Warehouses that move pallets from goods-in to the racks day and night can't staff the late shifts. They need a driverless counterbalanced stacker: an automated forklift that fetches a EUR pallet and sets it on a rack beam with nobody near. A person must also be able to step on and drive it by hand to clear a fault. It shares its aisles with people on foot, so ISO 3691-4 applies. It works indoors on level concrete at +5 to +40 °C and recharges unaided. Its battery must come out for service. It finds its way by the site's reflectors. Forks must be exchangeable to ISO 2328 class 2A.

The maker is a mid-sized truck builder with plate, welding, machining, painting and assembly shops. It has the trade's usual suppliers of castings, forgings, mouldings, gears, rubber, hydraulics and electronics.

| Need | Target or limit |
|---|---|
| Volume | 150 a year |
| Rated load | 1200 kg at 500 mm from the fork face |
| Pallet | 1200 x 800 x 144 mm, taken lengthwise, openings 100 mm high |
| Highest rack beam | 3.4 m |
| Doors, forks lowered | 3.2 m high |
| Width of truck | 1.05 m at most |
| Aisle for a right-angle turn with pallet, 200 mm to spare | 3.6 m |
| Mass without load | 2600 kg at most |
| Travel, forks trailing | 7 km/h |
| Lifting speed, laden | 0.12 m/s at least |
| Braking distance, laden, from 7 km/h | 2 m at most |
| Driving between charges | 3 h |
| Floor thresholds | 10 mm |
| Reflectors | 2.6 to 3.1 m above the floor |
| Driver's step | 200 mm at most |
| Openings over the driver | 150 mm at most |
| Build cost | 40,000 euros |

**Design reasoning**

**Keeping 1200 kg from tipping the truck**

Everything starts with the load's lever about the load axle. The usual layout puts 300 mm wheels behind the mast. With rails 110 deep and some clearance, that sets the axle about 325 mm further back than an axle 50 mm behind the fork face. The load's lever grows from 0.55 to 0.875 m, so it pulls with 1050 kg m. I estimate the truck at 2300 kg, with 1475 kg m about the nearer axle. The shift costs 2300 x 0.325 = 750 of that and leaves about 730. It tips.

So I use load wheels of only 140 mm, in low toes that reach ahead of the mast. The load then asks 1200 x 0.55 = 660 kg m. With a wheelbase of 1430, (1475 - 660) / 1.43 = 570 kg stays on the drive wheel. A pallet on the floor meets the toes 22 mm ahead of the fork face, so its load is centred 622 mm out, and 470 kg stays.

The weight has to sit far back, because the mass limit forbids simply adding more. The battery, 390 kg in a ballasted tray, stands 1.07 m behind the axle. Three steel slabs add another 390 kg: one under the platform and the battery, and two lining the battery bay. A cast counterweight would need a large pattern for 150 trucks a year. Flame-cut plate needs none, which serves the cost aim.

A lead-acid battery would bring its own weight, but it takes charge slowly and gives off gas. I choose sealed lithium iron phosphate, 24 V and 400 Ah. At 2 % rolling resistance the laden truck needs 690 N x 1.94 m/s, or 1.8 kW from the battery at 75 % efficiency. Four fifths of 9.6 kWh then last about 4 h. Sprung brushes under the drive end charge it from a floor plate. They end 25 mm above the floor and the bumper floor starts at 45, so the plate's height must lie between.

**Turning within its own length**

If steering stopped at 45°, the truck would turn about a point 1.43 m to its side and need an aisle of about 4 m. At 90° it turns about the middle of the load axle. Its far corner sweeps 1.71 m and the pallet's corner 1.33 m. With 0.2 m to spare, that makes 3.24 m. So one wheel both drives and steers, and its whole unit swivels on a slewing ring, with stops at ±95°.

The 250 mm wheel needs 690 N x 0.125 m = 86 N m to roll. The motor gives 8.3 N m through 61/19 x 43/7 = 19.7:1, or 155 N m after losses, with 400 at peak. Steering on the spot is worst unladen, with 1030 kg on the wheel: 0.6 x 10.1 kN x 82 mm / 4 = 124 N m. The gear motor's 43 N m through 108/18 teeth gives 245 after losses. The wheel shaft runs in taper roller bearings. The larger one, a 32008, starts only 9 mm from the wheel's middle plane and takes most of its load.

The gear case has bearing seats on two crossing axes and must hold oil. I cast it in grey iron with 1.1° of draft and mill it from three sides. The steering gear is also its lid.

**A mast that must stay level**

A single-stage mast would stand over 3.8 m tall to serve the top beam, and the doors are 3.2 m. Two stages stand 2.5 m. A third would add rollers and sag for height that I don't need, since the reflectors ask for a scanner near 2.9 m anyway. That scanner stands on a boom bolted to the outer mast, which also becomes the driver's overhead guard. The price is that the mast may not tilt.

Centred 622 mm out, the load hangs 777 mm ahead of the rails: 1200 x 9.81 x 0.777 / 2 = 4.6 kN m each. A 110 x 60 x 20 channel has a section modulus of 100 cm³, so it sees 46 MPa, and S355 yields at 345. Sag decides the rail, not strength. I estimate about 30 mm at full height, to be tested. The carriage's rollers, 320 apart, carry 14 kN each against a static rating of 60.

Two rams stand behind the rails, and leaf chains double their stroke of 1900. I allow 150 kg for carriage and forks and 215 for the inner mast. The rams then lift 2 x 1350 + 215 = 2915 kg, or 28.6 kN. On two 40 mm rods that is 114 bar, and the pump stops at 130. At 11 l/min the forks rise at 0.146 m/s. Each chain pulls 6.6 kN and holds 49.

**Seeing people**

Two safety scanners watch from the drive-end corners, and a flat one between the load wheels looks out under the raised pallet. A lowered pallet blocks its view, and a high one makes the truck less steady. So the truck runs at 7 km/h with the drive end ahead, or 0.8 m/s forks ahead, only with the forks at travel height, and at 0.25 m/s otherwise. A draw-wire encoder and a mast switch must agree on the height. A switching mat covers the platform, so a foot on it stops automatic driving.

**Making 150 a year**

Chassis, mast and boom are laser-cut plate and sawn section, welded. A new outline costs no tooling, and this carries most of the cost aim. The hood is vacuum-formed ABS with 3° of draft on most of its flanks, because an injection tool of that size wouldn't pay. The small caps and the handle's shells are moulded. Forks, rams, pump, motors, bevel pair, bearings and sensors are bought.

Hose and harness run in separate ducts under the platform. The brake and encoder leads lie in loose coils about the steering axis, so that steering winds them instead of twisting them. One lead reaches the carriage over a guarded pulley.

The drive unit is built on its plate and lowered in. The mast is built lying down, stood between its supports, shimmed, set plumb and screwed. Only then are its dowel holes drilled and reamed, so the welded frames needn't be accurate. For service the battery rolls out sideways through a 299 mm opening, and the hood comes out on a slant under the control bar.

**Against the brief**

- Rated load: the lift meets it at 114 bar. Stability is to be tilt-tested, because the load wheels' track is only 645 mm.
- Pallet: met. The lowered forks' top is at 82 mm, under a 100 mm opening.
- Beam at 3.4 m: met. The pallet's underside reaches 3.78 m, less sag.
- Doors: met, 2.89 m of 3.2. Width: met, 0.93 m of 1.05. Aisle: met, 3.24 m of 3.6.
- Mass: 2300 kg by estimate, to be weighed.
- Travel speed: met, 7 km/h, at travel height only. Lifting speed: met, 0.146 m/s against 0.12.
- Braking: 28 N m x 19.7 / 0.125 m = 4.4 kN stops 3500 kg in 1.5 m if the tyre grips. To be tested. This is just under the 13 % of the laden weight that ISO 6292 asks, so the brake, which adjusts to 32 N m, must be set to 29. The drive wheel stands under only 470 kg, or 4.6 kN, so its grip hangs on the weight that braking throws onto it. That must be worked out; if it falls short, the load wheels need brakes.
- Driving time: to be tested.
- Thresholds: the toes clear 10 mm, with 16 under them, but climbing isn't shown. From a standstill a square edge asks 0.6 x 29.7 = 18 kN at the load wheels, and the drive peaks at 400 / 0.125 = 3.2 kN. The run-up must be worked out, or the buyer asked for ramped edges.
- Reflectors: met. The scanner's head stands at 2.84 to 2.89 m, though a raised inner mast hides part of its view toward the forks, so the site's plan must show enough reflectors outside that part.
- Step: met, 150 mm of 200. Openings over the driver: met, 140 mm at most. Over the battery the boom's front tube and its bow stand 193 mm apart, so a 10 mm bar runs across between them, below the lead to the scanner at the boom's tip. It stands where the bow's flanks are still straight, so its ends are sawn square, and it leaves 43 and 140 mm.
- Unaided charging, driving by hand, battery removal and class 2A forks: provided for.
- ISO 3691-4 and the temperature range: to be tested.
- Build cost: not costed, so the 40,000 euros stay open until the parts list is priced. The plate weldments, flame-cut slabs, formed hood and bought units serve it.

Two more weak spots remain. With a pallet's load centred 622 mm out, load tyres rated at 1500 kg would carry slightly more than that, and (2600 + 1200 - 470) / 2 = 1665 kg each if the truck reaches its mass limit. A driver of 100 kg adds 27 kg to each, and a load 50 mm off centre puts 1200 x 0.05 / 0.645 = 93 kg more on one. That makes 1785 kg, so I specify tyres rated at 1900 kg, of the same size, as the toes hold no larger ones. Whether a supplier has such tyres must still be checked before release. The scanner at the boom's tip is only an aid. Hung steeply, it would guard a height of 1.2 m only up to about 0.65 m/s, so it is swung out in its slots. There it looks 0.93 x tan 65° - 0.06 = 1.9 m ahead of the truck at that height, of which braking alone takes 1.5. The 0.4 m left gives scanner, computer and brake 0.2 s to respond, which must be checked from their data, and a stop from 7 km/h is to be tested.

design.py (build123d, millimetres) builds the pieces and their assembly, and ends with product, the parts list, where each made piece names the folder of its shop programs. Its other words: bodies: what moves as one, the first standing still; joins: how the copies of a body hold; joints: a tree, each at 0 in the pose drawn; stops: copies that meet at the end of a range; couples: gears, screws, belts and cables; rolls: how it runs on the floor; cables: drawn only; order: each copy with the way it comes from, and how far; show: about six seconds of the product at work; along: threaded on before the wire is fixed; carries: the load of its use; yearly: how many are made in a year; spec: the ratings, loads, sizes and flows of such a product; drives: what moves each axis; tools: tool points with their payload; unit: two parts of one bought reducer or screw; tolerances: datums, sizes and fits that matter, by piece. Part 1 of 6:

FILE: design.py
"""Driverless counterbalanced stacker for 1200 kg. The origin is on the floor under the load axle; x points to the drive end."""

import functools
import math

from build123d import *


UP, DOWN, FORE, AFT, NEAR, FAR = (0, 0, 1), (0, 0, -1), (1, 0, 0), (-1, 0, 0), (0, -1, 0), (0, 1, 0)
SIDES = (-1, 1)

# ---------------------------------------------------------------- standard fasteners
PITCH = {3: 0.5, 4: 0.7, 5: 0.8, 6: 1, 8: 1.25, 10: 1.5, 12: 1.75, 16: 2, 18: 1}  # M18 x 1 is the thread of barrel sensors
CLEAR = {3: 3.2, 4: 4.5, 5: 5.5, 6: 6.6, 8: 9, 10: 11, 12: 13.5, 16: 17.5}
SOCKET_HEAD = {3: (5.5, 2.5), 4: (7, 3), 5: (8.5, 4), 6: (10, 5), 8: (13, 6), 10: (16, 8), 12: (18, 10)}  # diameter, key
BUTTON_HEAD = {4: (7.6, 2.2, 2.5), 5: (9.5, 2.75, 3), 6: (10.5, 3.3, 4), 8: (14, 4.4, 5), 10: (17.5, 5.5, 6)}  # diameter, height, key
HEX_HEAD = {8: (13, 5.3, 6.8), 10: (16, 6.4, 8.4), 12: (18, 7.5, 10.8), 16: (24, 10, 14.8)}  # flats, head, nut
SEAT_PRESS, CUP_PRESS = 0.02, 0.05  # interference of a bearing's ring on its seat, and of a taper roller bearing's cup
WASHER_T = 1.6
LEAD_IN, LEAD_IN_ANGLE = 1.4, 30  # depth of the chamfer at the mouth of a seat, and its angle to the axis
KEYWAY = {16: (5, 2.3), 20: (6, 2.8), 40: (12, 3.3)}  # DIN 6885: width and depth in the hub, by shaft
CLINCH_HOLE, PANEL_HOLE, TAPPING_PILOT, BOSS_DRAFT = 8.7, 22.3, 3.3, 0.6

# ---------------------------------------------------------------- chassis
HALF_WIDTH, PLATE, HEAVY = 395, 10, 20
INSIDE = HALF_WIDTH - PLATE
SILL_BOTTOM, SILL_TOP, PLATFORM = 66, 178, 150
TOE_X, TOE_R, TOE_BOTTOM, TOE_T, TOE_END = -72, 110, 16, 12, 320
TOE_COVER_T, TOE_COVER_ARC = 6, 50
SILL_Y = 250  # inner face of the inner sills
DECK_Z, DECK_T = 136, 8
DECK_TOP = DECK_Z + DECK_T
BAY_REAR, BAY_FRONT, BAY_TOP, BULKHEAD_TOP = 890, 1257, 885, 950
BULKHEAD_X = BAY_FRONT - PLATE
DOOR_X, DOOR_SILL = (919, 1218), 156
DOOR_POST_W, DOOR_POST_Z, DOOR_POST_GAP = 30, 268, 3
WALL_X, WALL_FACE, WALL_SEAM, WALL_TOP = 255, 424, 586, 900
RECESS_X, RECESS_Y = 352, 232
SUPPORT_T, POST_X, POST_TOP, COLUMN_X, COLUMN_TOP, BRIDGE_Z = 25, (50, 120), 738, (220, 335), 857, (549, 692)
SUPPORT_Y = HALF_WIDTH - SUPPORT_T
DUCT_Y, DUCT_Z, DUCT_HOLE, RISER = 205, 102, 40, (300, 205)  # hose on the near side, harness on the far side
FLOOR_WEIGHT = (275, 1235, 175, 70)  # from x, to x, half width, thickness
FLOOR_WEIGHT_BOLTS = [(x, s * 110) for x in (394, 1070) for s in SIDES]
BAY_WEIGHT_Y, BAY_WEIGHT_TOP, WALL_WEIGHT_T, BAY_WEIGHT_T = 380, 835, 30, 20  # slabs on the front and rear walls of the battery bay
KNEE_SCREWS = [(s * 345, z) for z in (250, 545) for s in SIDES]
COVER_SCREWS = [(s * 345, z) for z in (640, 840) for s in SIDES]
PANEL_T, BEND_R = 2, 3  # sheet covers and their inside radius
PANEL_POST = (20, WALL_FACE - PANEL_T - WALL_X - PLATE)  # diameter, length
MAT_T, FOOT_SWITCH_T, MAT_LEAD, DRIVER_AT = 3, 3, (660, DUCT_Y + 20), (660, 170)  # a switching mat lies under the whole rubber one, and its lead goes down through the deck

# ---------------------------------------------------------------- load wheels and sheaves
LOAD_WHEEL_D, LOAD_HUB_D = 140, 106
LOAD_BAND_T, DRIVE_BAND_T = 3, 4  # the tyres come on steel bands, which are bored to H7
LOAD_PRESS, DRIVE_PRESS = 0.12, 0.15  # the hubs are turned so much over the bands' bores; in the widest band the drive wheel holds 1400 N m
LOAD_WHEEL_W, STACK_PLAY = 120, 1  # the play is what a wheel or sheave has between its welded plates
AXLE_Z, AXLE_END_D, TRACK = LOAD_WHEEL_D / 2, 25, (SILL_Y + PLATE + INSIDE) / 2
AXLE_D, AXLE_STUB_D = 40, 22
KEEPER_SCREW, KEEPER_T, KEEPER_W = (88, 42), 4, 44
B6305, B6308 = (25, 62, 17), (40, 90, 23)  # bore, outside, width
# taper roller bearings: then the widths of cone and cup, the rollers' diameter, count and lean, the apex, the rollers' distance from it, and the angle of the cup's race
B32008, B30206 = (40, 68, 19, 19, 14.5, 6.6, 22, 12.358, -114.304, 126.157, 13.856), (30, 62, 17.25, 16, 14, 7.5, 16, 11.927, -100.123, 111.295, 13.856)
B30204 = (20, 47, 15.25, 14, 12, 6.3, 14, 11.067, -77.809, 87.262, 13.134)
SHIM, WHEEL_SHIM = (25, 35, 2), (40, 50, 2)
SHEAVE_D, SHEAVE_RIM, SHEAVE_W, SHEAVE_GROOVE = 100, 116, 44, 28
SHEAVE_X, SHEAVE_Z, SHEAVE_YS, CHAIN_R, SHEAVE_PIN_D = 150, 2395, (-110, 110), 56, 25
CHAIN_X, STRAND_D = SHEAVE_X + CHAIN_R, 12
LEAD_Y, LEAD_D, PULLEY_W, PULLEY_SCREW_Y = 35, 8, 16, 24  # the lead to the carriage runs over a pulley beside the chains
LUG_T, LUG_R = 12, 35
LUG_GAP = SHEAVE_W + 2 * SHIM[2] + STACK_PLAY

# ---------------------------------------------------------------- mast
MAST_X, MAST_TOP, RAIL = 105, 2495, (110, 60, 20)  # channel: web, flange, wall
RAIL_FRONT, RAIL_REAR = MAST_X - RAIL[0] / 2, MAST_X + RAIL[0] / 2
OUTER_Y, INNER_Y, CHEEK_Y = 305, 241, 177  # outer faces of the three stages
FOOT_T = 15
OUTER_BOTTOM, INNER_BOTTOM = SILL_TOP + FOOT_T, 185
STROKE, RAISED = 1900, 125  # of the rams; the forks travel twice as far
HEAD_T = 25
HEAD_Z = MAST_TOP - HEAD_T
INNER_ROLLERS, CARRIAGE_ROLLERS = (355, 700), (335, 655)
ROLLER_D, ROLLER_W, STUB_D, ROLLER_BACK, ROLLER_SEAT, STUB_SPIGOT = 69.5, 36, 30, 7, 28, 25
SLIDE_PLUG, SLIDE_SEAT, SIDE_PLAY = (20, 12), 10, 0.25  # a bronze plug in each stub bears the side thrust; a self-locking set screw sets its play to the rail's web
STUB_END, SLIDE_FACE, STUB_THREAD = ROLLER_BACK + ROLLER_SEAT + 4.5, OUTER_Y - RAIL[2] - INNER_Y - SIDE_PLAY, 20
PAD_SHIM, MAST_DOWEL = 2, (16, 45)  # the shims are chosen on assembly, 0.5 to 4, to suit the welded frames
DOWEL_PRESS, DOWEL_SEAT, MAST_SCREW_HOLE = 0.04, 25, 12  # an m6 pin in a P7 hole, that hole's depth in the pad, and the room that the screws have to set the mast plumb
PAD = (70, 200, SUPPORT_Y - OUTER_Y - PAD_SHIM)
PAD_X, PAD_HOLES = 88, [(u, v) for u in (-18, 18) for v in (-73, 73)]
MAST_PADS, BOOM_PADS = (300, 635), (1185, 1930)
TIE, TIE_X = (15, 100), 230
OUTER_TIES, LOWER_CHEEK, UPPER_CHEEK = (525, 738, 2040), (471, 788), (1975, 2190)
INNER_TIE, INNER_TIE_Y, INNER_TIES = (20, 100), 228, (250, 760)
SHELF_Z = OUTER_TIES[2] + TIE[1] / 2
RAM_X, RAM_Y, RAM_D, ROD_D, BARREL_D, BARREL_L = 195, 265, 50, 40, 60, 2030
RAM_PORTS, RAM_LUG_Y = (225, 275), 220
GUARD_X, GUARD_T, GUARD_Z = TIE_X + TIE[0], 5, (700, 2480)
BRACKET_Z, BRACKET_H, BRACKET_T, BRACKET_PITCH, BRACKET_X = 2340, 280, 4, 200, RAIL_REAR - RAIL[2] / 2
STRAP_FRONT, STRAP_SCREW_X, STRAP_SCREW_ZS = 226, 188, (BRACKET_Z, BRACKET_Z + BRACKET_PITCH / 2)
GUARD_SCREWS = [(s * (OUTER_Y - 25), z) for z in (OUTER_TIES[1], OUTER_TIES[2], BRACKET_Z - BRACKET_PITCH / 2, BRACKET_Z + BRACKET_PITCH / 2) for s in SIDES]
WIRE_ENCODER_Y, WIRE_ENCODER, WIRE_EYE_H, TENSIONER = -45, (60, 44, 70), 22, (28, 28, 60)
SLACK_SWITCH, SLACK_Y, SLACK_ROLLER_D, SLACK_SCREWS = (40, 30, 62), 158, 16, [(-14, 0), (14, 0)]
SLACK_X = CHAIN_X + (STRAND_D + SLACK_ROLLER_D) / 2
MAST_SWITCH, MAST_SWITCH_AT, MAST_SWITCH_GAP = (18, 100), (0, INNER_TIES[0]), 4  # it sees the inner mast's lower tie only while the forks are 230 to 430 up
HARNESS_Z, HARNESS_YS, BOOM_HARNESS = 845, (WIRE_ENCODER_Y, -10, LEAD_Y), (350, 795)

# ---------------------------------------------------------------- carriage, forks and load
FORK_FACE, FORK_L, FORK_W, FORK_Y = -50, 1150, 100, 180
FORK_TOP, FORK_T, SHANK_TOP = 332, 45, 828
FORK_TIP_T, FORK_TAPER, TIP_LEAD = 24, 500, (60, 25)  # the tips are tapered below and at both sides
FORK_TIP, CARRIAGE_X = FORK_FACE - FORK_L, FORK_FACE + FORK_T
# forks and carriage meet by ISO 2328 class 2A: the carriage's height and its clearance over the blades' underside, the lips and the notches
CARRIAGE_H, CARRIAGE_CLEAR, LIP_T, LIP_H, LIP_ANGLE, NOTCH_W = 407, 76, 16, 13, 20, 16
CARRIAGE_Z = (FORK_TOP - FORK_T + CARRIAGE_CLEAR, FORK_TOP - FORK_T + CARRIAGE_CLEAR + CARRIAGE_H)
CARRIAGE_T, CARRIAGE_Y, HOOK_T, HOOK_L, FORK_LATCH_X = 25, 235, 30, 42, CARRIAGE_X + 14
CARRIAGE_CLAMPS = [(s * 205, z) for s in SIDES for z in (420, 710)]  # holes that hold it on the mill
FORK_DUCT_D, FORK_DUCT_X, FORK_DUCT_Z = 10, FORK_FACE + FORK_T / 2, (FORK_TOP - FORK_TIP_T / 2, 525)  # closed all the way, for the tip sensor's lead
TIP_SENSOR_L, TIP_RECESS, JUNCTION_BOX = 45, 2, (70, 44, 30)
ANCHOR_BAR_Z = 430
PALLET_SENSOR_AT = (55, 380)  # it looks at the end of the pallet's middle deck board, and comes down beside the fork scanner
PALLET_X, PALLET, BOARD_T, PALLET_BLOCK = -715, (1200, 800), 22, 78
PALLET_Z = FORK_TOP - BOARD_T - PALLET_BLOCK
CARTON, CARTONS = (195, 195, 158), (6, 4, 4)

# ---------------------------------------------------------------- boom
BOOM_Y, BOOM_Z, BOOM_H, BOOM_SEAM, BOOM_FRONT, BOW_R = SUPPORT_Y + PLATE, 2100, 80, 768, 1080, 150
BOOM_SIDE = [(35, 1062, 6), (142, 1062, 6), (142, 1808, 20), (524, BOOM_Z, 40), (BOOM_SEAM, BOOM_Z), (BOOM_SEAM, BOOM_Z + BOOM_H), (245, BOOM_Z + BOOM_H, 60), (35, 2044, 6)]
BOOM_WINDOW = [(146, 1915, 6), (335, 2120, 6), (146, 2047, 6)]
BOOM_TUBE, BOOM_TUBE_Z, BOOM_CABLE_Y = (100, 60, 4), 2148, 320
ROOF_BAR, ROOF_BAR_YS = (10, 40), (-225, -75, 75, 225)  # over the driver no opening is wider than the 150 of ISO 6055
FRONT_BAR_AT = (BOOM_FRONT - BOW_R - ROOF_BAR[0] / 2, 0, BOOM_Z + ROOF_BAR[1] / 2)  # where the bow's flanks are still straight, and below the lead to the boom's tip
POLE_X, POLE_D, POLE_WALL, POLE_TOP, REAR_TUBE_X = 827, 80, 3, 2725, 330
POLE_BOTTOM = BOOM_TUBE_Z + BOOM_TUBE[1] / 2
POLE_PLATE, LEVEL_Z, STUD_R = (190, 8), 2778, 80
ARM_W, ARM_T, ARM_TIP, ARM_TOP, ARM_DEPTH = 84, 4, 1500, 2165, (80, 44)
ARM_FLANGE, ARM_FLANGE_Z = (140, 96, 8), 2128
ARM_BOLTS = [(s * 57, z) for z in (2116, 2160) for s in SIDES]
ARM_SCREWS = [(1455, 2140), (1485, 2140)]
TIP_AT, TIP_TILT, TIP_SWING = (1550.5, 0, 2041), 65, 45  # the scanner's plane leans so far ahead, and slots let it be swung back by so much
TIP_SLOT, TIP_SLOTS = (22, 8), [(1540, 2126, 80), (1570, 2130, 45)]  # x, z, angle

# ---------------------------------------------------------------- drive unit, in its own frame on the steering axis
WHEELBASE, WHEEL_D, WHEEL_W, WHEEL_HUB_D = 1430, 250, 82, 206
WHEEL_Z, WHEEL_BOLT_R, WHEEL_WEB = WHEEL_D / 2, 40, (-32, -20)
GEAR_MODULE, GEAR_TEETH, GEAR_HELIX, BEVEL_TEETH = 2, (19, 61), 15, (7, 43)
GEAR_CENTRES = GEAR_MODULE * sum(GEAR_TEETH) / 2 / math.cos(math.radians(GEAR_HELIX))
STEER_MODULE, STEER_TEETH, BACKLASH = 3, (18, 108), 0.15
STEER_CENTRES = STEER_MODULE * sum(STEER_TEETH) / 2
PAN_BOTTOM, PAN_FLOOR, CASE_TOP, GEAR_Z, GEAR_W = 254, 266, 310, 278, 22
PAN = [(50, -54, 16), (88, 25, 40), (98, 115), (85, 135, 20), (35, 161, 40)]  # half of its plan
PAN_ROOMS = (26, 68)  # radii round pinion and wheel
CASE_PARTING, CASE_FACE, CASE_BACK, CASE_NOSE, CASE_DRAFT = 115, 112, 47, -3, 1.1
DRUM_R, ROOM_R, ROOM_FLOOR, NOSE_R, NECK_W, NECK_BLEND, REGISTER_D, REGISTER_L = 86, 71, 57, 48, 80, 5, 146, 8
SEAL, CUP_SEAT, CUP_SHOULDER_D, PINION_SHOULDER, NECK_THROAT = (50, 72, 8), 9, 60, 206, 44
NECK_SHOULDER, CUP_PROUD = PINION_SHOULDER + B30204[2] - B30204[4], 0.5  # the lower cup stands on the shoulder, and the upper one so far over the pan's floor that the retainer always nips them
PINION_CUPS = (NECK_SHOULDER + B30204[4], PAN_FLOOR + CUP_PROUD - B30204[4])  # their backs face each other
PINION_TOP = PINION_CUPS[1] + B30204[2]
CASE_SCREWS = [(s * x, y) for x, y in ((62, 25), (80, 112), (32, -38)) for s in SIDES]
CASE_DOWELS = [(s * 82, 78) for s in SIDES]
DOWEL_SLOT, SLOT_FLANK = (10, 8.06), 0.02  # length and width, and how far a flank may stray: the flanks guide an ISO 2338 pin 8 m6, and the ends stay clear
RETAINER, RETAINER_BOLT_R, RETAINER_Z = (82, 6), 31, PAN_FLOOR + CUP_PROUD
LOCK_NUT, TAB_WASHER, LOCK_SLOT = (15, 25, 5), (21, 28, 1), (4, 2)  # KM 2 and MB 2: M15 x 1, outside, height; ring, teeth, thickness; a slot's width and depth
PINION_SEAT_TOP, PINION_THREAD_L = GEAR_Z + GEAR_W - 0.5, 8
COVER_BOLT_R, DRAIN, FILLER_PAD, SPOT_FACE = 79.5, (15, -54), (24, 3), (20, 1.5)
FILLER = (0, PAN[-1][1] + FILLER_PAD[1] - SPOT_FACE[1], 284)  # also the oil's level: the helical pair dips 6, with 26 of air above
BREATHER, BREATHER_FACE = (0, PAN[0][1] + SPOT_FACE[1], 300), 16
CROWN_END, SLEEVE_L, KEY_AT, KEY_L, KEY_TURNS = 72, 20, 49, 40, (0, 180)
CROWN_PLAY, JACK_R = 0.02, 38  # the crown wheel slides on its seat; with the pinion lifted out, two M8 screws at this radius jack it off, and the outer cone with it
SETTING_SHIM = 0.5  # chosen on assembly: one sets the pinion to its etched mounting distance, one the bevel pair's backlash, one the wheel bearings' play
OUTER_CONE = CROWN_END + SLEEVE_L
RING_GEAR_T, SLEW, SLEW_PILOT = 19.5, (160, 300, 35), 2.5  # the gear is ground on both faces from 20 mm plate
SLEW_Z = CASE_TOP + RING_GEAR_T
MOTOR_Z, DRIVE_PLATE_Z = SLEW_Z + SLEW[2], SLEW_Z + SLEW[2] + 2 - SLEW_PILOT
DRIVE_PLATE_TOP = DRIVE_PLATE_Z + HEAVY
MOTOR_BOLT_R, SLEW_BOLT_R, MOTOR_NOSE_D, MOTOR_FLANGE, MOTOR_D, MOTOR_TOP = 100, 137, 70, (222, 22), 175, 640
BRAKE_D, BRAKE_H, BRAKE_BOLT_R, RELEASE_R, ENCODER_D, ENCODER_H = 148, 55, 66, 55, 58, 28
STEER_NOSE_D, STEER_BOLT_R, STEER_BOLT_ANGLES = 64, 55, (30, 150, 210, 330)
ANGLE_SENSOR_BEARING, ANGLE_SENSOR_BOLT_R, ANGLE_SENSOR = -60, 39, (90, 8, 58)  # its flange's diameter and thickness, and its height
STEER_END, STOP_ARM, STEER_STOP = 95, (127, 24, 10), (113, 147, 73, 12)  # the arm's reach, width and thickness; a stop's radii, last bearing and thickness
DRIVE_BRACKET_Y, DRIVE_BOLT_XS = 250, (1282, 1500)
DRIVE_BOLTS = [(x, s * (DRIVE_BRACKET_Y - HEAVY / 2)) for x in DRIVE_BOLT_XS for s in SIDES]
PUMP_AT, PUMP_PAD_T, VALVE_H = (1370, -305), 5, 70
PUMP_BOLTS, HOSE_UP, HARNESS_UP = [(1365, -198), (1420, -198)], (1318, -DUCT_Y), (1310, DUCT_Y)
FAN_AT, FAN_PITCH, SCANNER_RISER = (1335, 310), 71.5, (1512, 305)
COLLECTOR_AT, COLLECTOR, COLLECTOR_WINDOW, CHARGE_UP = (1370, 315), (140, 70, 60), (110, 60), (1420, 315)  # its brushes meet the charging plate on the floor

# ---------------------------------------------------------------- skirt, scanner guards and hood
SKIRT_FRONT, SKIRT_R, SKIRT_BOTTOM = 1615, 165, 55
SKIRT_CORNER = (SKIRT_FRONT - SKIRT_R, HALF_WIDTH - SKIRT_R)
RIM = [(-30, 267), (0, 270), (77, 287), (169, 336), (259, 386), (355, 411)]  # run along the skirt, height
BUMPER, BUMPER_SCREWS = (452, 196, 410, 6), [(s * 195, z) for z in (225, 385) for s in SIDES]
GUARD_PATH = [(1318, 403), (1500, 465, 60), (1654, 465, 50), (1654, 340, 60), (1620, 268)]
GUARD_BOTTOM, GUARD_TOP, GUARD_WALL, GUARD_LID = 122, 199, 5, 6
GUARD_OPENING, GUARD_EYE = (1385, 1530, 49), (34, 35)  # in its flank: from x, to x, height; in its corner: diameter, and bearing from the flank
SCANNER_AT, SCANNER, SCANNER_HOLES = (1595, 405), (84, 75, 45), [(-25, 0), (25, 0)]  # width, body, window
SCANNER_SIDE_HOLES, SCANNER_SOCKET_Z, M12_PLUG = (22, 55), 20, (15, 45)
SCANNER_LID, SCANNER_LID_T, SCANNER_LID_SCREWS = (1485, 1650, 335, 461), 4, [(1500, 440), (1625, 347)]  # the scanner hangs from it, and lifts out with it, plug and all
SCANNER_TOP, SCANNER_LEAD_Z, SCANNER_LEAD_BEARING, SCANNER_LEAD_HOLE = GUARD_TOP + GUARD_LID, 145, 68, 22
# a flat scanner between the load wheels looks out under the pallet; the lowered carriage and inner mast pass over it
FORK_SCANNER, FORK_SCANNER_AT, FORK_SCANNER_SOCKET = (100, 40, 40), (100, 0, 56), (25, 12)  # width, body, window; the socket's x and z on its far flank
SCANNER_BRACKET, SCANNER_BRACKET_BOLTS = (170, 130, 6), [(s * 70, 115) for s in SIDES]  # width, top, thickness
HOOD_BACK, HOOD_T, HOOD_EDGE_R, HOOD_LAND, HOOD_DRAFT, HOOD_GAP = BAY_FRONT + 2, 4, 150, 40, 3, 3
HOOD_PROFILE = [(1150, 100), (1623, 100), (1598, 560, 2000), (1512, 946, 200), (1150, 959)]
HOOD_SLOPE = math.degrees(math.atan2(HOOD_PROFILE[4][1] - HOOD_PROFILE[3][1], HOOD_PROFILE[3][0] - HOOD_PROFILE[4][0]))
HOOD_SCREW_X, HOOD_SCREW_YS, HOOD_BRACKET_Z = 1295, (-140, 140), 915
HOOD_GUIDE, HOOD_GUIDE_Z = (30, 10, 40), 500  # keep its flanks from swinging
HOOD_CREASE, HOOD_TUCK = 28, 7  # the crease's height over the rim, and the angle under it
VENT = (1348, 699, 110, 12)  # x, z, length, width
TRIM_T, TRIM_Y, TRIM_LEG, TRIM_ARC = 12, 186, 105, 68  # its legs' length below the hood's brow, and how far it wraps over the brow
TRIM_ARCH = [(162, -200), (140, 58, 30)]  # half of its opening, from the start of the brow
TRIM_KNOB, TRIM_KNOB_ARC = (20, 22, 10), 58  # diameter, height, stud; how far round the brow it stands

# ---------------------------------------------------------------- battery bay
BATTERY, BATTERY_RAIL, BATTERY_ROLLER = (290, 700, 670), (52, 28, 3), (28, 42)
BATTERY_X, BATTERY_Z, ROLLER_PITCH = 1068, DECK_TOP + 32, 86
RAIL_XS, ROLLER_YS, RAIL_SCREW_YS = [BATTERY_X + s * 90 for s in SIDES], [(k - 3.5) * ROLLER_PITCH for k in range(8)], [s * 2 * ROLLER_PITCH for s in SIDES]
RAIL_SCREWS = [(x, y) for x in RAIL_XS for y in RAIL_SCREW_YS]
DOOR_T, DOOR_Z, DOOR_FLANGE, DOOR_PINS, DOOR_FIX_Y = 3, (158, 882), 40, (960, 1177), 370
DOOR_BAR, DOOR_PIN_D, DOOR_NOTCH = (30, 10), 10, 18
BATTERY_STOP, STOP_BOLT_XS = (100, 20, 52), (-35, 35)
BATTERY_STOP_Y = BATTERY[1] / 2 + 3 + BATTERY_STOP[1] / 2
STOP_BOLTS = [(BATTERY_X + u, s * BATTERY_STOP_Y) for s in SIDES for u in STOP_BOLT_XS]
LID_FRONT, LID_TOP, LID_RIB = 1244, 963, (30, 30, 2)
LATCH_X, LATCH_Y, LATCH_GRIP, LATCH_CAM, LATCH_TURN = 1210, 125, 28, (45, 19, 4), 90  # they keep the lid shut while the driver holds on to the handle
HINGE_AT, HINGE_YS, HINGE_HOLES, LID_OPEN = (BAY_REAR - 8, BAY_TOP), (-250, 250), (35, 30), 100
PLUG, PLUG_AT, PLUG_POLES, BATTERY_PLUG_L = (66, 80, 30), (-215, 895), (-17, 17), 70  # it lies flat on the bulkhead, out of the way of a hoisted battery
SIGNAL_HOLE, LAMP_HOLE, PILOT_HOLE, BAY_LEAD_X = (215, 915), (-273, 915), (PLUG_AT[0], PLUG_AT[1] + 22), BULKHEAD_X - 23
POWER_HOLES = [(PLUG_AT[0] + u, PLUG_AT[1]) for u in PLUG_POLES]
PLUG_SCREWS = [(PLUG_AT[0], PLUG_AT[1] + s * (PLUG[0] / 2 + 8)) for s in SIDES]

# ---------------------------------------------------------------- backrest
CAP, CAP_T, CAP_POST, CAP_AT, CAP_BOSSES = (170, 164, 98), 3, 80, (352, 315), [(-35, 0), (35, 0)]
CAP_SCREWS = [(CAP_AT[0] + u, s * CAP_AT[1]) for s in SIDES for u, _ in CAP_BOSSES]
BACK_Y, BACK_TOP, SHELL_X, SHELL_T, BACK_PLATE_T = 230, 1266, 293.25, 2.75, 6
BACK_SCREWS = [(s * 120, 970) for s in SIDES]
PAD_BOTTOM, PAD_T = WALL_TOP + 2, 76  # it ends above the wall cover, so that this comes off under it

# ---------------------------------------------------------------- hand control and control bar
CONSOLE_X, CONSOLE, CONSOLE_Z, CONSOLE_BASE_T = 1048, (288, 200, 49), 980, 6
FOOT_XS, FOOT_Y, CONSOLE_CABLE_X = (-98, 40), 60, -55
CONSOLE_FEET = [(x, s * FOOT_Y) for x in FOOT_XS for s in SIDES]
HUMP_FOOT, HUMP_TOP, KEY_PAD = (-124, 62), (-92, 102), (28, 100, 3)  # the slope that carries the key pad
CONSOLE_BOSSES = [(x, s * 78) for x in (-40, 115) for s in SIDES]
HANDLE_X, HANDLE_SWING, HANDLE_TILT, HANDLE_SHAFT = 1120, 60, 23, 16
HANDLE_Z = CONSOLE_Z + CONSOLE[2]
HANDLE_PLAN = [(0, 55, 30), (62, 146, 24), (114, 146, 10), (114, 36, 12), (240, 36, 10)]  # half of it, along and across
HANDLE_BELLY, HANDLE_TOP, HANDLE_CROWN, HANDLE_T, HANDLE_DRAFT = -40, 18, 28, 3.5, 0.6
HUB_D, HUB_U, HUB_Z, HUB_SET_Z = 60, 53, (10, 49), 22  # where its axis meets the handle's belly; its underside and the middle of its sloping top
HUB_PLATE_T, HANDLE_RIB_T, HANDLE_RIBS = 3, 1.8, (34, 50)  # the ribs' distances from the hub, along and across
GRIP_D, GRIP_R, GRIP_AT = 22, 50, (214, 122, -20)
HANDLE_SCREWS, THROTTLE_AT, ROCKER_AT, BUTTON_W = [(135, 0), (190, 0), (45, -80), (45, 80)], (168, -20), (82, 85), -22
STALK_D, STALK_Y, STALK_X, STALK_FOOT, STALK_ANGLE, STALK_R = 25, 372, 1415, (1238, 906), 36, 50
STALK_FOOT_T, STALK_BOLTS = 6, [(305, 918), (335, 918)]
CROSS_TUBE, CROSS_TUBE_Z, CROSS_TUBE_Y = (40, 50, 3), 1093, 390
BAR, BAR_R, BAR_Y, BAR_CAP_T, BAR_CAP_WALL, BAR_SEAM = (196, 194), 30, 335, 15, 4, 8
BAR_AT = (1470, 0, CROSS_TUBE_Z + CROSS_TUBE[1] / 2 + BAR[1] / 2)
BAR_BOLT_YS, BAR_CABLE_Y, BAR_CAP_SCREW, NUT_BAR = (-200, -70, 70, 200), 270, (-20, BAR_Y - 11), (25, 480, 8)
BUTTON_Z, STOP_X, SIDE_LAMP_X, FRONT_LAMP_Y, SPOT_X, ANTENNA_Y = -29, 3, -66, 285, 45, 270
CAP_SLOT, CAP_SLOT_AT = (44, 7), (-21, -83)
KEY_SWITCH_Y = -180  # beside the display, toward the driver
SPOT_SCREW_Y, SPOT_FOOT_T = 58, 4  # the lamp comes off from below, to let the hood out

# ---------------------------------------------------------------- electrics: middle (y, z) and size of each unit
PANEL_SIZE, PANEL_Z, PANEL_THICK, EAR = (660, 420), 660, 8, 16
PANEL_X = BAY_FRONT + PANEL_THICK
PANEL_BOLTS = [(s * 100, z) for z in (480, 700) for s in SIDES]
UNITS = {"drive": ((0, 800), (200, 130, 60)), "contactor": ((-173, 785), (50, 150, 55)), "fuse": ((-273, 820), (80, 50, 35)), "steering fuse": ((205, 725), (60, 28, 30)),
         "steering": ((205, 800), (110, 110, 45)), "safety": ((215, 646), (130, 118, 55)), "converter": ((215, 520), (130, 80, 45)), "relay": ((0, 600), (100, 60, 35))}
COMPUTER, INPUT_MODULE = ((0, 720), (220, 160, 60)), ((-190, 720), (70, 160, 60))
BOARD_AT, BOARD, STANDOFF_H, BOARD_PLUG_H = (-215, 660), (110, 80, 1.6), 10, 7
BOARD_HOLES = [(u * 50, v * 35) for u in SIDES for v in SIDES]
BOARD_PLUGS = [(-28, -30), (-20, 30), (24, 30), (28, -30)]  # supply, inputs, lamps, fan


# ================================================================ placing and sketching
def at(point, out=UP, x_dir=None):
    """A place whose z axis points along out."""
    return Plane(Vector(*point), z_dir=out, x_dir=x_dir).location


def level(z):
    return Location((0, 0, z))


def side(y):
    """For a plate drawn in x and z; its thickness runs from y toward the near side."""
    return Plane.XZ.offset(-y).location


def across(x):
    """For a plate drawn in y and z; its thickness runs from x toward the drive end."""
    return Plane.YZ.offset(x).location


def both_sides(outer, thickness):
    return [side(thickness - outer), side(outer)]


def both_ways(z, thickness):
    """For a level plate drawn on the far side; the near one is turned over."""
    return [Location((0, 0, z + thickness), (180, 0, 0)), level(z)]


def polar(radius, angle, centre=(0, 0)):
    return (centre[0] + radius * math.cos(math.radians(angle)), centre[1] + radius * math.sin(math.radians(angle)))


def ring_of(radius, count, first=0, centre=(0, 0)):
    return [polar(radius, first + 360 * k / count, centre) for k in range(count)]


def mirrored(half, axis=0):
    """The corners of a symmetric outline, from those of one half."""
    return half + [tuple(-v if k == axis else v for k, v in enumerate(p)) for p in reversed(half)]


def outline(corners, plane=Plane.XY):
    """A sketch through corners (u, v) or (u, v, radius)."""
    with BuildSketch(plane) as sketch:
        Polygon(*[p[:2] for p in corners], align=None)
        for p in corners:
            if len(p) > 2:
                fillet(sketch.vertices().sort_by_distance((p[0], p[1], 0))[0], p[2])
    return sketch.sketch


def rectangle(u0, u1, v0, v1, radius=0, plane=Plane.XY):
    return outline([(u, v, radius) if radius else (u, v) for u, v in ((u0, v0), (u1, v0), (u1, v1), (u0, v1))], plane)


def strip(path, thickness, plane=Plane.XY):
    """The section of a bent sheet. Its thickness lies to the left of the path; a corner's radius is that of the path's side."""
    points = [Vector(*p[:2]) for p in path]
    ways = [(b - a).normalized() for a, b in zip(points, points[1:])]
    other = []
    for p, corner, a, b in zip(points, path, ways[:1] + ways, ways + ways[-1:]):
        q = p + Vector(-a.Y - b.Y, a.X + b.X) * (thickness / (1 + a.dot(b)))
        other.append((q.X, q.Y, corner[2] - math.copysign(thickness, a.cross(b).Z)) if len(corner) > 2 else (q.X, q.Y))
    return outline(list(path) + other[::-1], plane)


def section(corners):
    """The half section (radius, height) of a turned piece."""
    return outline(corners, Plane.XZ)


def holes(d, points, out=UP, depth=None):
    """Plain holes in the part being built, from a face that looks along out; right through if no depth is given."""
    with Locations(*[at(p, out) for p in points]):
        if depth is None:
            Hole(d / 2)
        else:
            Cylinder(d / 2, depth, align=(Align.CENTER, Align.CENTER, Align.MAX), mode=Mode.SUBTRACT)


def blind_holes(d, points, out, depth):
    """Drilled holes that end in the drill's point."""
    point = d / 2 / math.tan(math.radians(59))
    with BuildPart() as drill:
        revolve(section([(0, 0), (d / 2, 0), (d / 2, -depth), (0, -depth - point)]), Axis.Z)
    with Locations(*[at(p, out) for p in points]):
        add(drill.part, mode=Mode.SUBTRACT)


def lead_ins(d, points, out):
    """The chamfers at the mouths of seats."""
    with Locations(*[at(p, out) for p in points]):
        Cone(d / 2, d / 2 + LEAD_IN * math.tan(math.radians(LEAD_IN_ANGLE)), LEAD_IN, align=(Align.CENTER, Align.CENTER, Align.MAX), mode=Mode.SUBTRACT)


def core_of(thread):
    return round(thread - PITCH[thread] + 0.01, 1)


def tapped(thread, points, out, depth):
    """Blind threads, drilled three pitches deeper."""
    holes(thread, points, out, depth)
    blind_holes(core_of(thread), points, out, depth + 3 * PITCH[thread])


def block(x0, x1, y0, y1, z0, z1, mode=Mode.ADD):
    with Locations(((x0 + x1) / 2, (y0 + y1) / 2, (z0 + z1) / 2)):
        Box(abs(x1 - x0), abs(y1 - y0), abs(z1 - z0), mode=mode)


def boss(d, points, height, out=UP):
    with Locations(*[at(p, out) for p in points]):
        Cylinder(d / 2, height, align=(Align.CENTER, Align.CENTER, Align.MIN))


def keyway(bore, z0, z1):
    width, depth = KEYWAY[bore]
    block(0, bore / 2 + depth, -width / 2, width / 2, z0, z1, Mode.SUBTRACT)


def fitted_key(shaft, z0, z1):
    """The key that a bought shaft comes with."""
    width, depth = KEYWAY[shaft]
    block(0, shaft / 2 + depth - 0.35, -width / 2, width / 2, z0, z1)


def pitch_radius(module, teeth, helix=0):
    return module * teeth / 2 / math.cos(math.radians(helix))


def toothed(module, teeth, helix=0):
    """The face of a 20 degree involute gear, with a tooth on +x."""
    r = pitch_radius(module, teeth, helix)
    pressure = math.atan(math.tan(math.radians(20)) / math.cos(math.radians(helix)))
    base, root, tip = r * math.cos(pressure), r - 1.25 * module, r + module
    involute = lambda radius: math.tan(a := math.acos(min(base / radius, 1))) - a
    half = lambda radius: math.pi / 2 / teeth - BACKLASH / 2 / r + involute(r) - involute(radius)
    radii = [max(base, root) + (tip - max(base, root)) * (k / 4) ** 1.5 for k in range(5)]
    point = lambda radius, angle: Vector(radius * math.cos(angle), radius * math.sin(angle))
    edges, step = [], 2 * math.pi / teeth
    for a in (k * step for k in range(teeth)):
        for way in SIDES:
            edges.append(Edge.make_spline([point(q, a + way * half(q)) for q in radii]))
            if base > root:
                edges.append(Edge.make_line(point(root, a + way * half(base)), point(base, a + way * half(base))))
        edges.append(Edge.make_three_point_arc(point(tip, a - half(tip)), point(tip, a), point(tip, a + half(tip))))
        edges.append(Edge.make_three_point_arc(point(root, a + half(root)), point(root, a + step / 2), point(root, a + step - half(root))))
    face = Face(Wire(edges))
    return face if face.normal_at().Z > 0 else -face


def helical_teeth(teeth, width, helix):
    """A helical gear's rim from z = 0 up; a positive helix is right-handed. Half way up, a tooth stands on +x."""
    twist = math.degrees(width * math.tan(math.radians(helix)) / pitch_radius(GEAR_MODULE, teeth, helix))
    return Solid.extrude_linear_with_rotation(toothed(GEAR_MODULE, teeth, helix).rotate(Axis.Z, -twist / 2), (0, 0, 0), (0, 0, width), twist)


# ================================================================ chassis
TOE = [(TOE_X, SILL_TOP, TOE_R), (TOE_X, TOE_BOTTOM, 5), (155, TOE_BOTTOM, 30), (215, SILL_BOTTOM, 60)]


def make_toe_plate():
    with BuildPart() as plate:
        extrude(outline(TOE + [(TOE_END, SILL_BOTTOM), (TOE_END, SILL_TOP)]), TOE_T)
        holes(AXLE_END_D, [(0, AXLE_Z)])
        holes(13, [KEEPER_SCREW])
    return plate.part


def make_side_plate():
    post = DOOR_POST_Z - DOOR_POST_GAP
    with BuildPart() as plate:
        extrude(outline([(TOE_END, SILL_TOP), (TOE_END, SILL_BOTTOM), (BAY_FRONT, SILL_BOTTOM), (BAY_FRONT, post), (DOOR_X[1], post), (DOOR_X[1], DOOR_SILL, 2), (DOOR_X[0], DOOR_SILL, 2), (DOOR_X[0], BAY_TOP),
                         (BAY_REAR, BAY_TOP), (BAY_REAR, PLATFORM, 5), (500, PLATFORM, 80), (440, SILL_TOP, 60)]), PLATE)
    return plate.part


def make_door_post():
    with BuildPart() as bar:
        block(BAY_FRONT - DOOR_POST_W, BAY_FRONT, DOOR_POST_Z, BAY_TOP, 0, PLATE)
    return bar.part


def make_inner_sill():
    with BuildPart() as plate:
        extrude(outline(TOE + [(BULKHEAD_X, SILL_BOTTOM), (BULKHEAD_X, DECK_Z), (WALL_X, DECK_Z), (WALL_X, SILL_TOP - HEAVY), (RAIL_FRONT, SILL_TOP - HEAVY), (RAIL_FRONT, SILL_TOP)]), PLATE)
        holes(AXLE_D, [(0, AXLE_Z)])
        holes(8, [KEEPER_SCREW])
    return plate.part


def make_toe_cover():
    half = math.radians(TOE_COVER_ARC / 2)
    reach = TOE_R * math.tan(half)
    corner = (TOE_X + TOE_R - reach, SILL_TOP)
    end = (corner[0] - (reach + 2) * math.cos(2 * half), corner[1] - (reach + 2) * math.sin(2 * half))
    with BuildPart() as cover:
        extrude(strip([(RAIL_FRONT, SILL_TOP), (*corner, TOE_R), end], TOE_COVER_T), INSIDE - SILL_Y - PLATE)
    return cover.part


def make_mast_seat():
    with BuildPart() as plate:
        extrude(rectangle(RAIL_FRONT, WALL_X, SILL_Y - 5, INSIDE), HEAVY)
    return plate.part


def make_front_tie():
    with BuildPart() as plate:
        extrude(outline(mirrored([(SILL_Y, SILL_BOTTOM), (SILL_Y, SILL_TOP - HEAVY), (SILL_Y - 5, SILL_TOP - HEAVY), (SILL_Y - 5, SILL_TOP)])), HEAVY)
        holes(DUCT_HOLE, [(s * DUCT_Y, DUCT_Z) for s in SIDES])
        holes(8, SCANNER_BRACKET_BOLTS)
    return plate.part


def make_scanner_bracket():
    (width, top, thickness), (x, _, z), face = SCANNER_BRACKET, FORK_SCANNER_AT, WALL_X - HEAVY
    with BuildPart() as bracket:
        extrude(strip([(x - FORK_SCANNER[0] / 2, z - thickness), (face, z - thickness, 2 * thickness), (face, top)], thickness, Plane.XZ), width / 2, both=True)
        holes(CLEAR[6], [(x + u, v, z) for u, v in SCANNER_HOLES])
        holes(CLEAR[8], on_face(face, SCANNER_BRACKET_BOLTS), FORE, thickness)
    return bracket.part


def make_deck():
    with BuildPart() as plate:
        extrude(rectangle(WALL_X, BULKHEAD_X, -INSIDE, INSIDE), DECK_T)
        holes(CLEAR[16], FLOOR_WEIGHT_BOLTS)
        holes(DUCT_HOLE, [RISER])
        holes(20, [MAT_LEAD])
        holes(DOOR_PIN_D, [(x, s * DOOR_FIX_Y) for x in DOOR_PINS for s in SIDES])
        holes(8, STOP_BOLTS + RAIL_SCREWS)
    return plate.part


def ears(middle, size):
    """Where the two screws of an electric unit stand."""
    return [(middle[0] + s * (size[0] + EAR) / 2, middle[1]) for s in SIDES]


def harness_window(low=HARNESS_Z - 16):
    return rectangle(HARNESS_YS[0] - 20, HARNESS_YS[-1] + 20, low, HARNESS_Z + 16, 12)


def make_wall_plate():
    with BuildPart() as plate:
        extrude(rectangle(-SUPPORT_Y, SUPPORT_Y, DECK_TOP, WALL_TOP - DECK_T), PLATE)
        holes(24, GUARD_SCREWS[:2])  # the guard's lowest screws go in and out through these
        extrude(harness_window(), PLATE, mode=Mode.SUBTRACT)
        holes(25, [BOOM_HARNESS])
        holes(5, ears(*COMPUTER) + ears(*INPUT_MODULE))
        holes(MAST_SWITCH[0], [MAST_SWITCH_AT])
    return plate.part


def make_wall_top():
    face, back = WALL_FACE - 5, RECESS_X - 3
    with BuildPart() as plate:
        extrude(outline(mirrored([(WALL_X, SUPPORT_Y), (WALL_X + 15, INSIDE + 5), (face, INSIDE + 5, 3), (face, RECESS_Y + 5, 3), (back, RECESS_Y + 5, 5)], 1)), DECK_T)
        holes(CLEAR[8], CAP_SCREWS)
    return plate.part


def make_backrest_plate():
    with BuildPart() as plate:
        extrude(outline(mirrored([(BACK_Y - 25, WALL_TOP), (BACK_Y - 25, BACK_TOP - 30, 40)])), BACK_PLATE_T)
        holes(6, BACK_SCREWS)
    return plate.part


def make_panel_post():
    d, length = PANEL_POST
    with BuildPart() as post:
        boss(d, [(0, 0)], length)
        tapped(6, [(0, 0, length)], UP, 14)
    return post.part


def pad_holes(heights):
    return [(PAD_X + u, z + v) for z in heights for u, v in PAD_HOLES]


def make_mast_support():
    (x0, x1), (x2, x3), (z0, z1) = POST_X, COLUMN_X, BRIDGE_Z
    with BuildPart() as plate:
        extrude(outline([(x0, SILL_TOP), (x1, SILL_TOP), (x1, z0, 10), (x2, z0, 10), (x2, SILL_TOP), (x3, SILL_TOP), (x3, COLUMN_TOP, 5), (x2, COLUMN_TOP, 5),
                         (x2, z1, 10), (x1, z1, 10), (x1, POST_TOP, 8), (x0, POST_TOP, 8)]), SUPPORT_T)
        holes(MAST_SCREW_HOLE, pad_holes(MAST_PADS))
        holes(MAST_DOWEL[0], [(PAD_X, z) for z in MAST_PADS])  # drilled and reamed on into the pads, with the mast standing plumb
    return plate.part


def hinge_holes(way):
    return [(y + s * HINGE_HOLES[0], HINGE_AT[1] + way * HINGE_HOLES[1]) for y in HINGE_YS for s in SIDES]


def make_rear_bulkhead():
    with BuildPart() as plate:
        extrude(rectangle(-INSIDE, INSIDE, DECK_TOP, BAY_TOP), PLATE)
        holes(6, hinge_holes(-1))
    return plate.part

def make_front_bulkhead():
    notch = STALK_Y - STALK_D / 2 - 3
    with BuildPart() as plate:
        extrude(outline(mirrored([(INSIDE, SKIRT_BOTTOM), (INSIDE, BAY_TOP), (notch, BAY_TOP, 5), (notch, BULKHEAD_TOP, 5)])), PLATE)
        holes(DUCT_HOLE, [(s * DUCT_Y, DUCT_Z) for s in SIDES] + [SIGNAL_HOLE])
        holes(22, POWER_HOLES + [LAMP_HOLE])
        holes(12, [PILOT_HOLE])
        for s in SIDES:  # the latches' cams swing into these
            extrude(rectangle(*sorted((s * (LATCH_Y - 14), s * (LATCH_Y + 38))), LID_TOP - LATCH_GRIP - 11.5, LID_TOP - LATCH_GRIP + 0.5, 3), PLATE, mode=Mode.SUBTRACT)
        holes(8, PANEL_BOLTS + [(s * y, z) for y, z in STALK_BOLTS for s in SIDES])
        holes(6, [(s * 90, HOOD_BRACKET_Z) for s in SIDES])
        holes(5, PLUG_SCREWS)
    return plate.part


def make_battery_stop():
    with BuildPart() as bar:
        Box(*BATTERY_STOP, align=(Align.CENTER, Align.CENTER, Align.MIN))
        holes(CLEAR[8], [(x, 0) for x in STOP_BOLT_XS])
    return bar.part


def make_hood_guide():
    with BuildPart() as bar:
        Box(*HOOD_GUIDE, align=(Align.MIN, Align.CENTER, Align.CENTER))
    return bar.part


def make_door_bar():
    with BuildPart() as bar:
        block(BAY_REAR + PLATE, BULKHEAD_X, -DOOR_BAR[0] / 2, DOOR_BAR[0] / 2, -DOOR_BAR[1], 0)
        holes(6, [(x, 0) for x in DOOR_PINS])
    return bar.part


def make_drive_bracket():
    with BuildPart() as plate:
        extrude(outline([(BAY_FRONT, SKIRT_BOTTOM), (1400, SKIRT_BOTTOM), (1530, 300, 20), (1530, DRIVE_PLATE_Z), (BAY_FRONT, DRIVE_PLATE_Z)]), HEAVY)
        tapped(12, [(x, DRIVE_PLATE_Z, HEAVY / 2) for x in DRIVE_BOLT_XS], FAR, 24)
    return plate.part


def make_bumper_floor():
    inner = DRIVE_BRACKET_Y - HEAVY - 10
    with BuildPart() as plate:
        extrude(outline([(BULKHEAD_X, inner), (SKIRT_FRONT, inner), (SKIRT_FRONT, 262), *reversed(GUARD_PATH[1:-1]), (1298, HALF_WIDTH), (BULKHEAD_X, HALF_WIDTH)]), PLATE)
        with BuildSketch():
            with Locations(COLLECTOR_AT):  # for the charging brushes on the far side, and for air on the near side
                RectangleRounded(*COLLECTOR_WINDOW, 6)
        extrude(amount=PLATE, mode=Mode.SUBTRACT)
        holes(5, ears(COLLECTOR_AT, COLLECTOR))
    return plate.part


def on_skirt(run, out=0):
    """The point so far along the skirt from its rear edge, on the far side, and so far outside it."""
    straight, arc = SKIRT_CORNER[0] - BAY_FRONT, SKIRT_R * math.pi / 2
    turn = min(max(run - straight, 0), arc) / SKIRT_R
    return (SKIRT_CORNER[0] + min(run - straight, 0) + (SKIRT_R + out) * math.sin(turn), SKIRT_CORNER[1] - max(run - straight - arc, 0) + (SKIRT_R + out) * math.cos(turn))


def rim_stations(count=40):
    """Run and height along the line where hood and skirt meet."""
    line = Edge.make_spline([Vector(*p) for p in RIM], tangents=[Vector(1, 0.06), Vector(1, 0)])
    return [(p.X, p.Y) for p in (line.position_at(k / count) for k in range(count + 1))] + [(run, RIM[-1][1]) for run in range(370, 680, 20)]


def above_rim():
    rails = []
    for out in (-45, 15):
        half = [(*on_skirt(run, out), z) for run, z in rim_stations()]
        points = [Vector(*p) for p in mirrored(half, 1)]
        runs = [run for run, _ in rim_stations()]
        middle = runs[-1] + on_skirt(runs[-1])[1]
        rails.append(Edge.make_spline(points, parameters=runs + [2 * middle - run for run in reversed(runs)]))
    return Solid.extrude(Face.make_surface_from_curves(*rails), (0, 0, 300))


def make_skirt():
    path = mirrored([(BAY_FRONT, -HALF_WIDTH), (SKIRT_FRONT, -HALF_WIDTH, SKIRT_R)], 1)
    with BuildPart() as skirt:
        extrude(strip(path, PLATE, Plane.XY.offset(SKIRT_BOTTOM)), 400)
        add(above_rim(), mode=Mode.SUBTRACT)
        extrude(rectangle(-165, 165, 215, 350, 20, Plane.YZ.offset(SKIRT_FRONT)), -PLATE, mode=Mode.SUBTRACT)  # to inspect the wheel
        holes(8, [(SKIRT_FRONT, y, z) for y, z in BUMPER_SCREWS], FORE, PLATE)
        for s in SIDES:  # the scanners' leads pass here with their plugs
            way = Vector(1, 0).rotate(Axis.Z, s * SCANNER_LEAD_BEARING)
            holes(SCANNER_LEAD_HOLE, [Vector(SKIRT_CORNER[0], s * SKIRT_CORNER[1], SCANNER_LEAD_Z) + way * (SKIRT_R + 1)], way, 2 * PLATE)
    return skirt.part


def make_bumper_plate():
    width, low, high, thickness = BUMPER
    with BuildPart() as plate:
        extrude(rectangle(-width / 2, width / 2, low, high, 12), thickness)
        holes(CLEAR[8], BUMPER_SCREWS)
    return plate.part


def make_guard_wrap():
    height, (rear, knee, (front, flank, radius)), (x0, x1, opening) = GUARD_TOP - GUARD_BOTTOM, GUARD_PATH[:3], GUARD_OPENING
    slant = (Vector(knee[:2]) - Vector(rear)).normalized()
    start, out = Vector(rear) + slant * (x0 - rear[0]) / slant.X, slant.rotate(Axis.Z, 90) * 3 * GUARD_WALL
    to_eye = Vector(FAR).rotate(Axis.Z, -GUARD_EYE[1])
    with BuildPart() as wrap:
        extrude(strip(GUARD_PATH[::-1][:-1] + [(1334, 408.5)], GUARD_WALL), height)
        corners = [tuple(start + out)[:2], tuple(start - out)[:2], (x1, flank - 3 * GUARD_WALL), (x1, flank + 6 * GUARD_WALL)]
        extrude(outline(corners, Plane.XY.offset(height / 2)), opening / 2, both=True, mode=Mode.SUBTRACT)  # a finger reaches the scanner's plug here
        holes(GUARD_EYE[0], [Vector(front - radius, flank - radius, height / 2) + to_eye * radius], to_eye, 2 * GUARD_WALL)  # shows the scanner's display
    return wrap.part


def inside_skirt(gap=0):
    return outline([(BAY_FRONT, 0), (SKIRT_FRONT + gap, 0), (SKIRT_FRONT + gap, HALF_WIDTH + gap, SKIRT_R + gap), (BAY_FRONT, HALF_WIDTH + gap)])


def make_guard_top():
    with BuildPart() as plate:
        extrude(outline([(GUARD_PATH[0][0], 300)] + GUARD_PATH + [(1560, GUARD_PATH[-1][1])]), GUARD_LID)
        extrude(inside_skirt(), GUARD_LID, mode=Mode.SUBTRACT)
        with BuildSketch():  # the scanner and its plug go in from above
            with Locations(SCANNER_AT):
                RectangleRounded(SCANNER[0] + 4, SCANNER[0] + 4, 24)
                SlotCenterPoint((-SCANNER[0] / 2, 0), (0, 0), M12_PLUG[0] + 5)
        extrude(amount=GUARD_LID, mode=Mode.SUBTRACT)
        holes(6, SCANNER_LID_SCREWS)
    return plate.part


def make_scanner_lid():
    x0, x1, y0, y1 = SCANNER_LID
    with BuildPart() as plate:
        extrude(outline([(x0, y0), (x1, y0, 8), (x1, y1, 46), (x0, y1, 12)]), SCANNER_LID_T)
        extrude(inside_skirt(4), SCANNER_LID_T, mode=Mode.SUBTRACT)  # clear of the guard's weld
        holes(CLEAR[6], SCANNER_LID_SCREWS + [(SCANNER_AT[0] + u, SCANNER_AT[1] + v) for u, v in SCANNER_HOLES])
    return plate.part


def make_floor_weight():
    x0, x1, half, thickness = FLOOR_WEIGHT
    with BuildPart() as slab:
        extrude(rectangle(x0, x1, -half, half, 15), thickness)
        tapped(16, [(*p, thickness) for p in FLOOR_WEIGHT_BOLTS], UP, 32)
    return slab.part


def bay_slab(thickness):
    """The slabs stand on the deck near the drive wheel, and guide the battery between them."""
    with BuildPart() as slab:
        extrude(rectangle(-BAY_WEIGHT_Y, BAY_WEIGHT_Y, DECK_TOP, BAY_WEIGHT_TOP, 15), thickness)
    return slab.part


def make_wall_weight():
    return bay_slab(WALL_WEIGHT_T)


def make_bay_weight():
    return bay_slab(BAY_WEIGHT_T)


def floor_sheet(thickness):
    with BuildPart() as sheet:
        extrude(rectangle(WALL_FACE + 4, BAY_REAR - 3, 3 - INSIDE, INSIDE - 3, 10), thickness)
    return sheet.part


def make_mat():
    return floor_sheet(MAT_T)


def make_foot_switch():
    return floor_sheet(FOOT_SWITCH_T)


# ================================================================ load wheels and sheaves
def twin_bores(width, bearing):
    """The inside of a hub with a ball bearing at each end, from z = width down to 0."""
    r, seat = (bearing[1] - SEAT_PRESS) / 2, bearing[2]
    return [(r + 0.5, width), (r, width - 0.5), (r, width - seat), (r - 3, width - seat), (r - 3, seat), (r, seat), (r, 0.5), (r + 0.5, 0)]


def make_load_hub():
    r = (LOAD_HUB_D + LOAD_PRESS) / 2
    with BuildPart() as hub:
        revolve(section([(r, 0), (r, LOAD_WHEEL_W)] + twin_bores(LOAD_WHEEL_W, B6308)), Axis.Z)
    return hub.part


def tyre(hub, band, outside, width):
    """A tread of cast polyurethane."""
    r = hub / 2 + band
    return turned([(r, -width / 2), (outside / 2, -width / 2, 5), (outside / 2, width / 2, 5), (r, width / 2)])


def tyre_band(hub, band, width):
    r, half = hub / 2, width / 2
    return turned([(r + 0.8, -half), (r + band, -half), (r + band, half), (r + 0.8, half), (r, half - LEAD_IN), (r, LEAD_IN - half)])


def sleeve(bore, outside, length):
    r, big = bore / 2, outside / 2
    with BuildPart() as tube:
        revolve(section([(r, 0), (big - 0.5, 0), (big, 0.5), (big, length - 0.5), (big - 0.5, length), (r, length)]), Axis.Z)
    return tube.part


def make_wheel_sleeve():
    return sleeve(AXLE_D + 0.2, WHEEL_SHIM[1], LOAD_WHEEL_W - 2 * B6308[2])


def make_sheave_sleeve():
    return sleeve(SHEAVE_PIN_D + 0.2, 33, SHEAVE_W - 2 * B6305[2])


AXLE_L, AXLE_SHOULDER = INSIDE + TOE_T - SILL_Y - 1, INSIDE - SILL_Y - STACK_PLAY / 2


def make_axle():
    r, end, stub = AXLE_D / 2 - 0.015, AXLE_END_D / 2 - 0.015, AXLE_STUB_D / 2
    with BuildPart() as axle:
        revolve(section([(0, -KEEPER_T), (stub, -KEEPER_T), (stub, 0), (r, 0), (r, AXLE_SHOULDER - 0.5), (r - 0.5, AXLE_SHOULDER), (end, AXLE_SHOULDER), (end, AXLE_L - 1), (end - 1, AXLE_L), (0, AXLE_L)]), Axis.Z)
        tapped(10, [(0, 0, AXLE_L)], UP, 16)
    return axle.part


def make_axle_keeper():
    with BuildPart() as plate:
        with BuildSketch():
            with BuildLine():
                line = Line((0, AXLE_Z), KEEPER_SCREW)
            SlotArc(line, KEEPER_W)
        extrude(amount=KEEPER_T)
        holes(AXLE_STUB_D + 0.2, [(0, AXLE_Z)])
        holes(CLEAR[8], [KEEPER_SCREW])
    return plate.part


def make_sheave():
    r, rim, flange = SHEAVE_D / 2, SHEAVE_RIM / 2, (SHEAVE_W - SHEAVE_GROOVE) / 2
    with BuildPart() as sheave:
        revolve(section([(rim - 1, 0), (rim, 1), (rim, flange), (r, flange), (r, SHEAVE_W - flange), (rim, SHEAVE_W - flange), (rim, SHEAVE_W - 1), (rim - 1, SHEAVE_W)] + twin_bores(SHEAVE_W, B6305)), Axis.Z)
    return sheave.part


PIN_GRIP = LUG_GAP + 2 * LUG_T + STACK_PLAY


def make_sheave_pin():  # groove for circlip DIN 471 25 x 1.2
    r, end = SHEAVE_PIN_D / 2 - 0.015, PIN_GRIP + 4
    with BuildPart() as pin:
        revolve(section([(0, -4), (15, -4), (16, -3), (16, 0), (r, 0), (r, PIN_GRIP), (11.95, PIN_GRIP), (11.95, PIN_GRIP + 1.3), (r, PIN_GRIP + 1.3), (r, end - 1), (r - 1, end), (0, end)]), Axis.Z)
    return pin.part


# ================================================================ mast
def channel():
    """A mast rail's section: its back on the x axis, open toward +y."""
    web, flange, wall = RAIL
    return outline(mirrored([(web / 2, 0), (web / 2, flange), (web / 2 - wall, flange), (web / 2 - wall, wall)]))


def make_outer_rail():
    with BuildPart() as rail:
        extrude(channel(), MAST_TOP - OUTER_BOTTOM)
        tapped(8, [(s * (BRACKET_X - MAST_X), 0, BRACKET_Z + k * BRACKET_PITCH / 2 - OUTER_BOTTOM) for s in SIDES for k in SIDES], NEAR, 16)
    return rail.part


def make_inner_rail():
    with BuildPart() as rail:
        extrude(channel(), HEAD_Z - INNER_BOTTOM)
        holes(STUB_SPIGOT, [(0, 0, z - INNER_BOTTOM) for z in INNER_ROLLERS], NEAR, RAIL[2])
    return rail.part


def roller_stub_blank(stock=0):  # groove for circlip DIN 471 30 x 1.5
    r, spigot, clip, back, floor = STUB_D / 2 - 0.01, STUB_SPIGOT / 2 - 0.05, ROLLER_BACK + ROLLER_SEAT, -RAIL[2] - stock, STUB_END - SLIDE_SEAT
    with BuildPart() as stub:
        revolve(section([(0, back), (spigot - 0.5 - stock, back), (spigot, 0.5 - RAIL[2]), (spigot, 0), (20, 0), (20, ROLLER_BACK), (r, ROLLER_BACK), (r, clip), (14.3, clip), (14.3, clip + 1.6),
                         (r, clip + 1.6), (r, STUB_END - 0.5), (r - 0.5, STUB_END), (0, STUB_END)]), Axis.Z)
        holes(SLIDE_PLUG[0], [(0, 0, STUB_END)], UP, SLIDE_SEAT)
        holes(10, [(0, 0, floor)], UP, STUB_THREAD)
        holes(CLEAR[10], [(0, 0, back)], DOWN, floor - STUB_THREAD - back)
    return stub.part


def make_roller_stub():  # in an inner rail its end is part of the track of the carriage's slide plugs, and is ground flush with the web
    return roller_stub_blank()


def make_slide_plug():
    r, length = SLIDE_PLUG[0] / 2 - 0.05, SLIDE_PLUG[1]
    return turned([(0, 0), (r - 0.5, 0), (r, 0.5), (r, length - 1), (r - 1, length), (0, length)])


def make_boom_pad():
    width, height, thickness = PAD
    with BuildPart() as pad:
        block(-width / 2, width / 2, -height / 2, height / 2, 0, thickness)
        tapped(10, [(*p, thickness) for p in PAD_HOLES], UP, 24)
    return pad.part


def make_mast_pad():
    with BuildPart() as pad:
        add(make_boom_pad())
        blind_holes(MAST_DOWEL[0], [(0, 0, PAD[2])], UP, DOWEL_SEAT)
    return pad.part
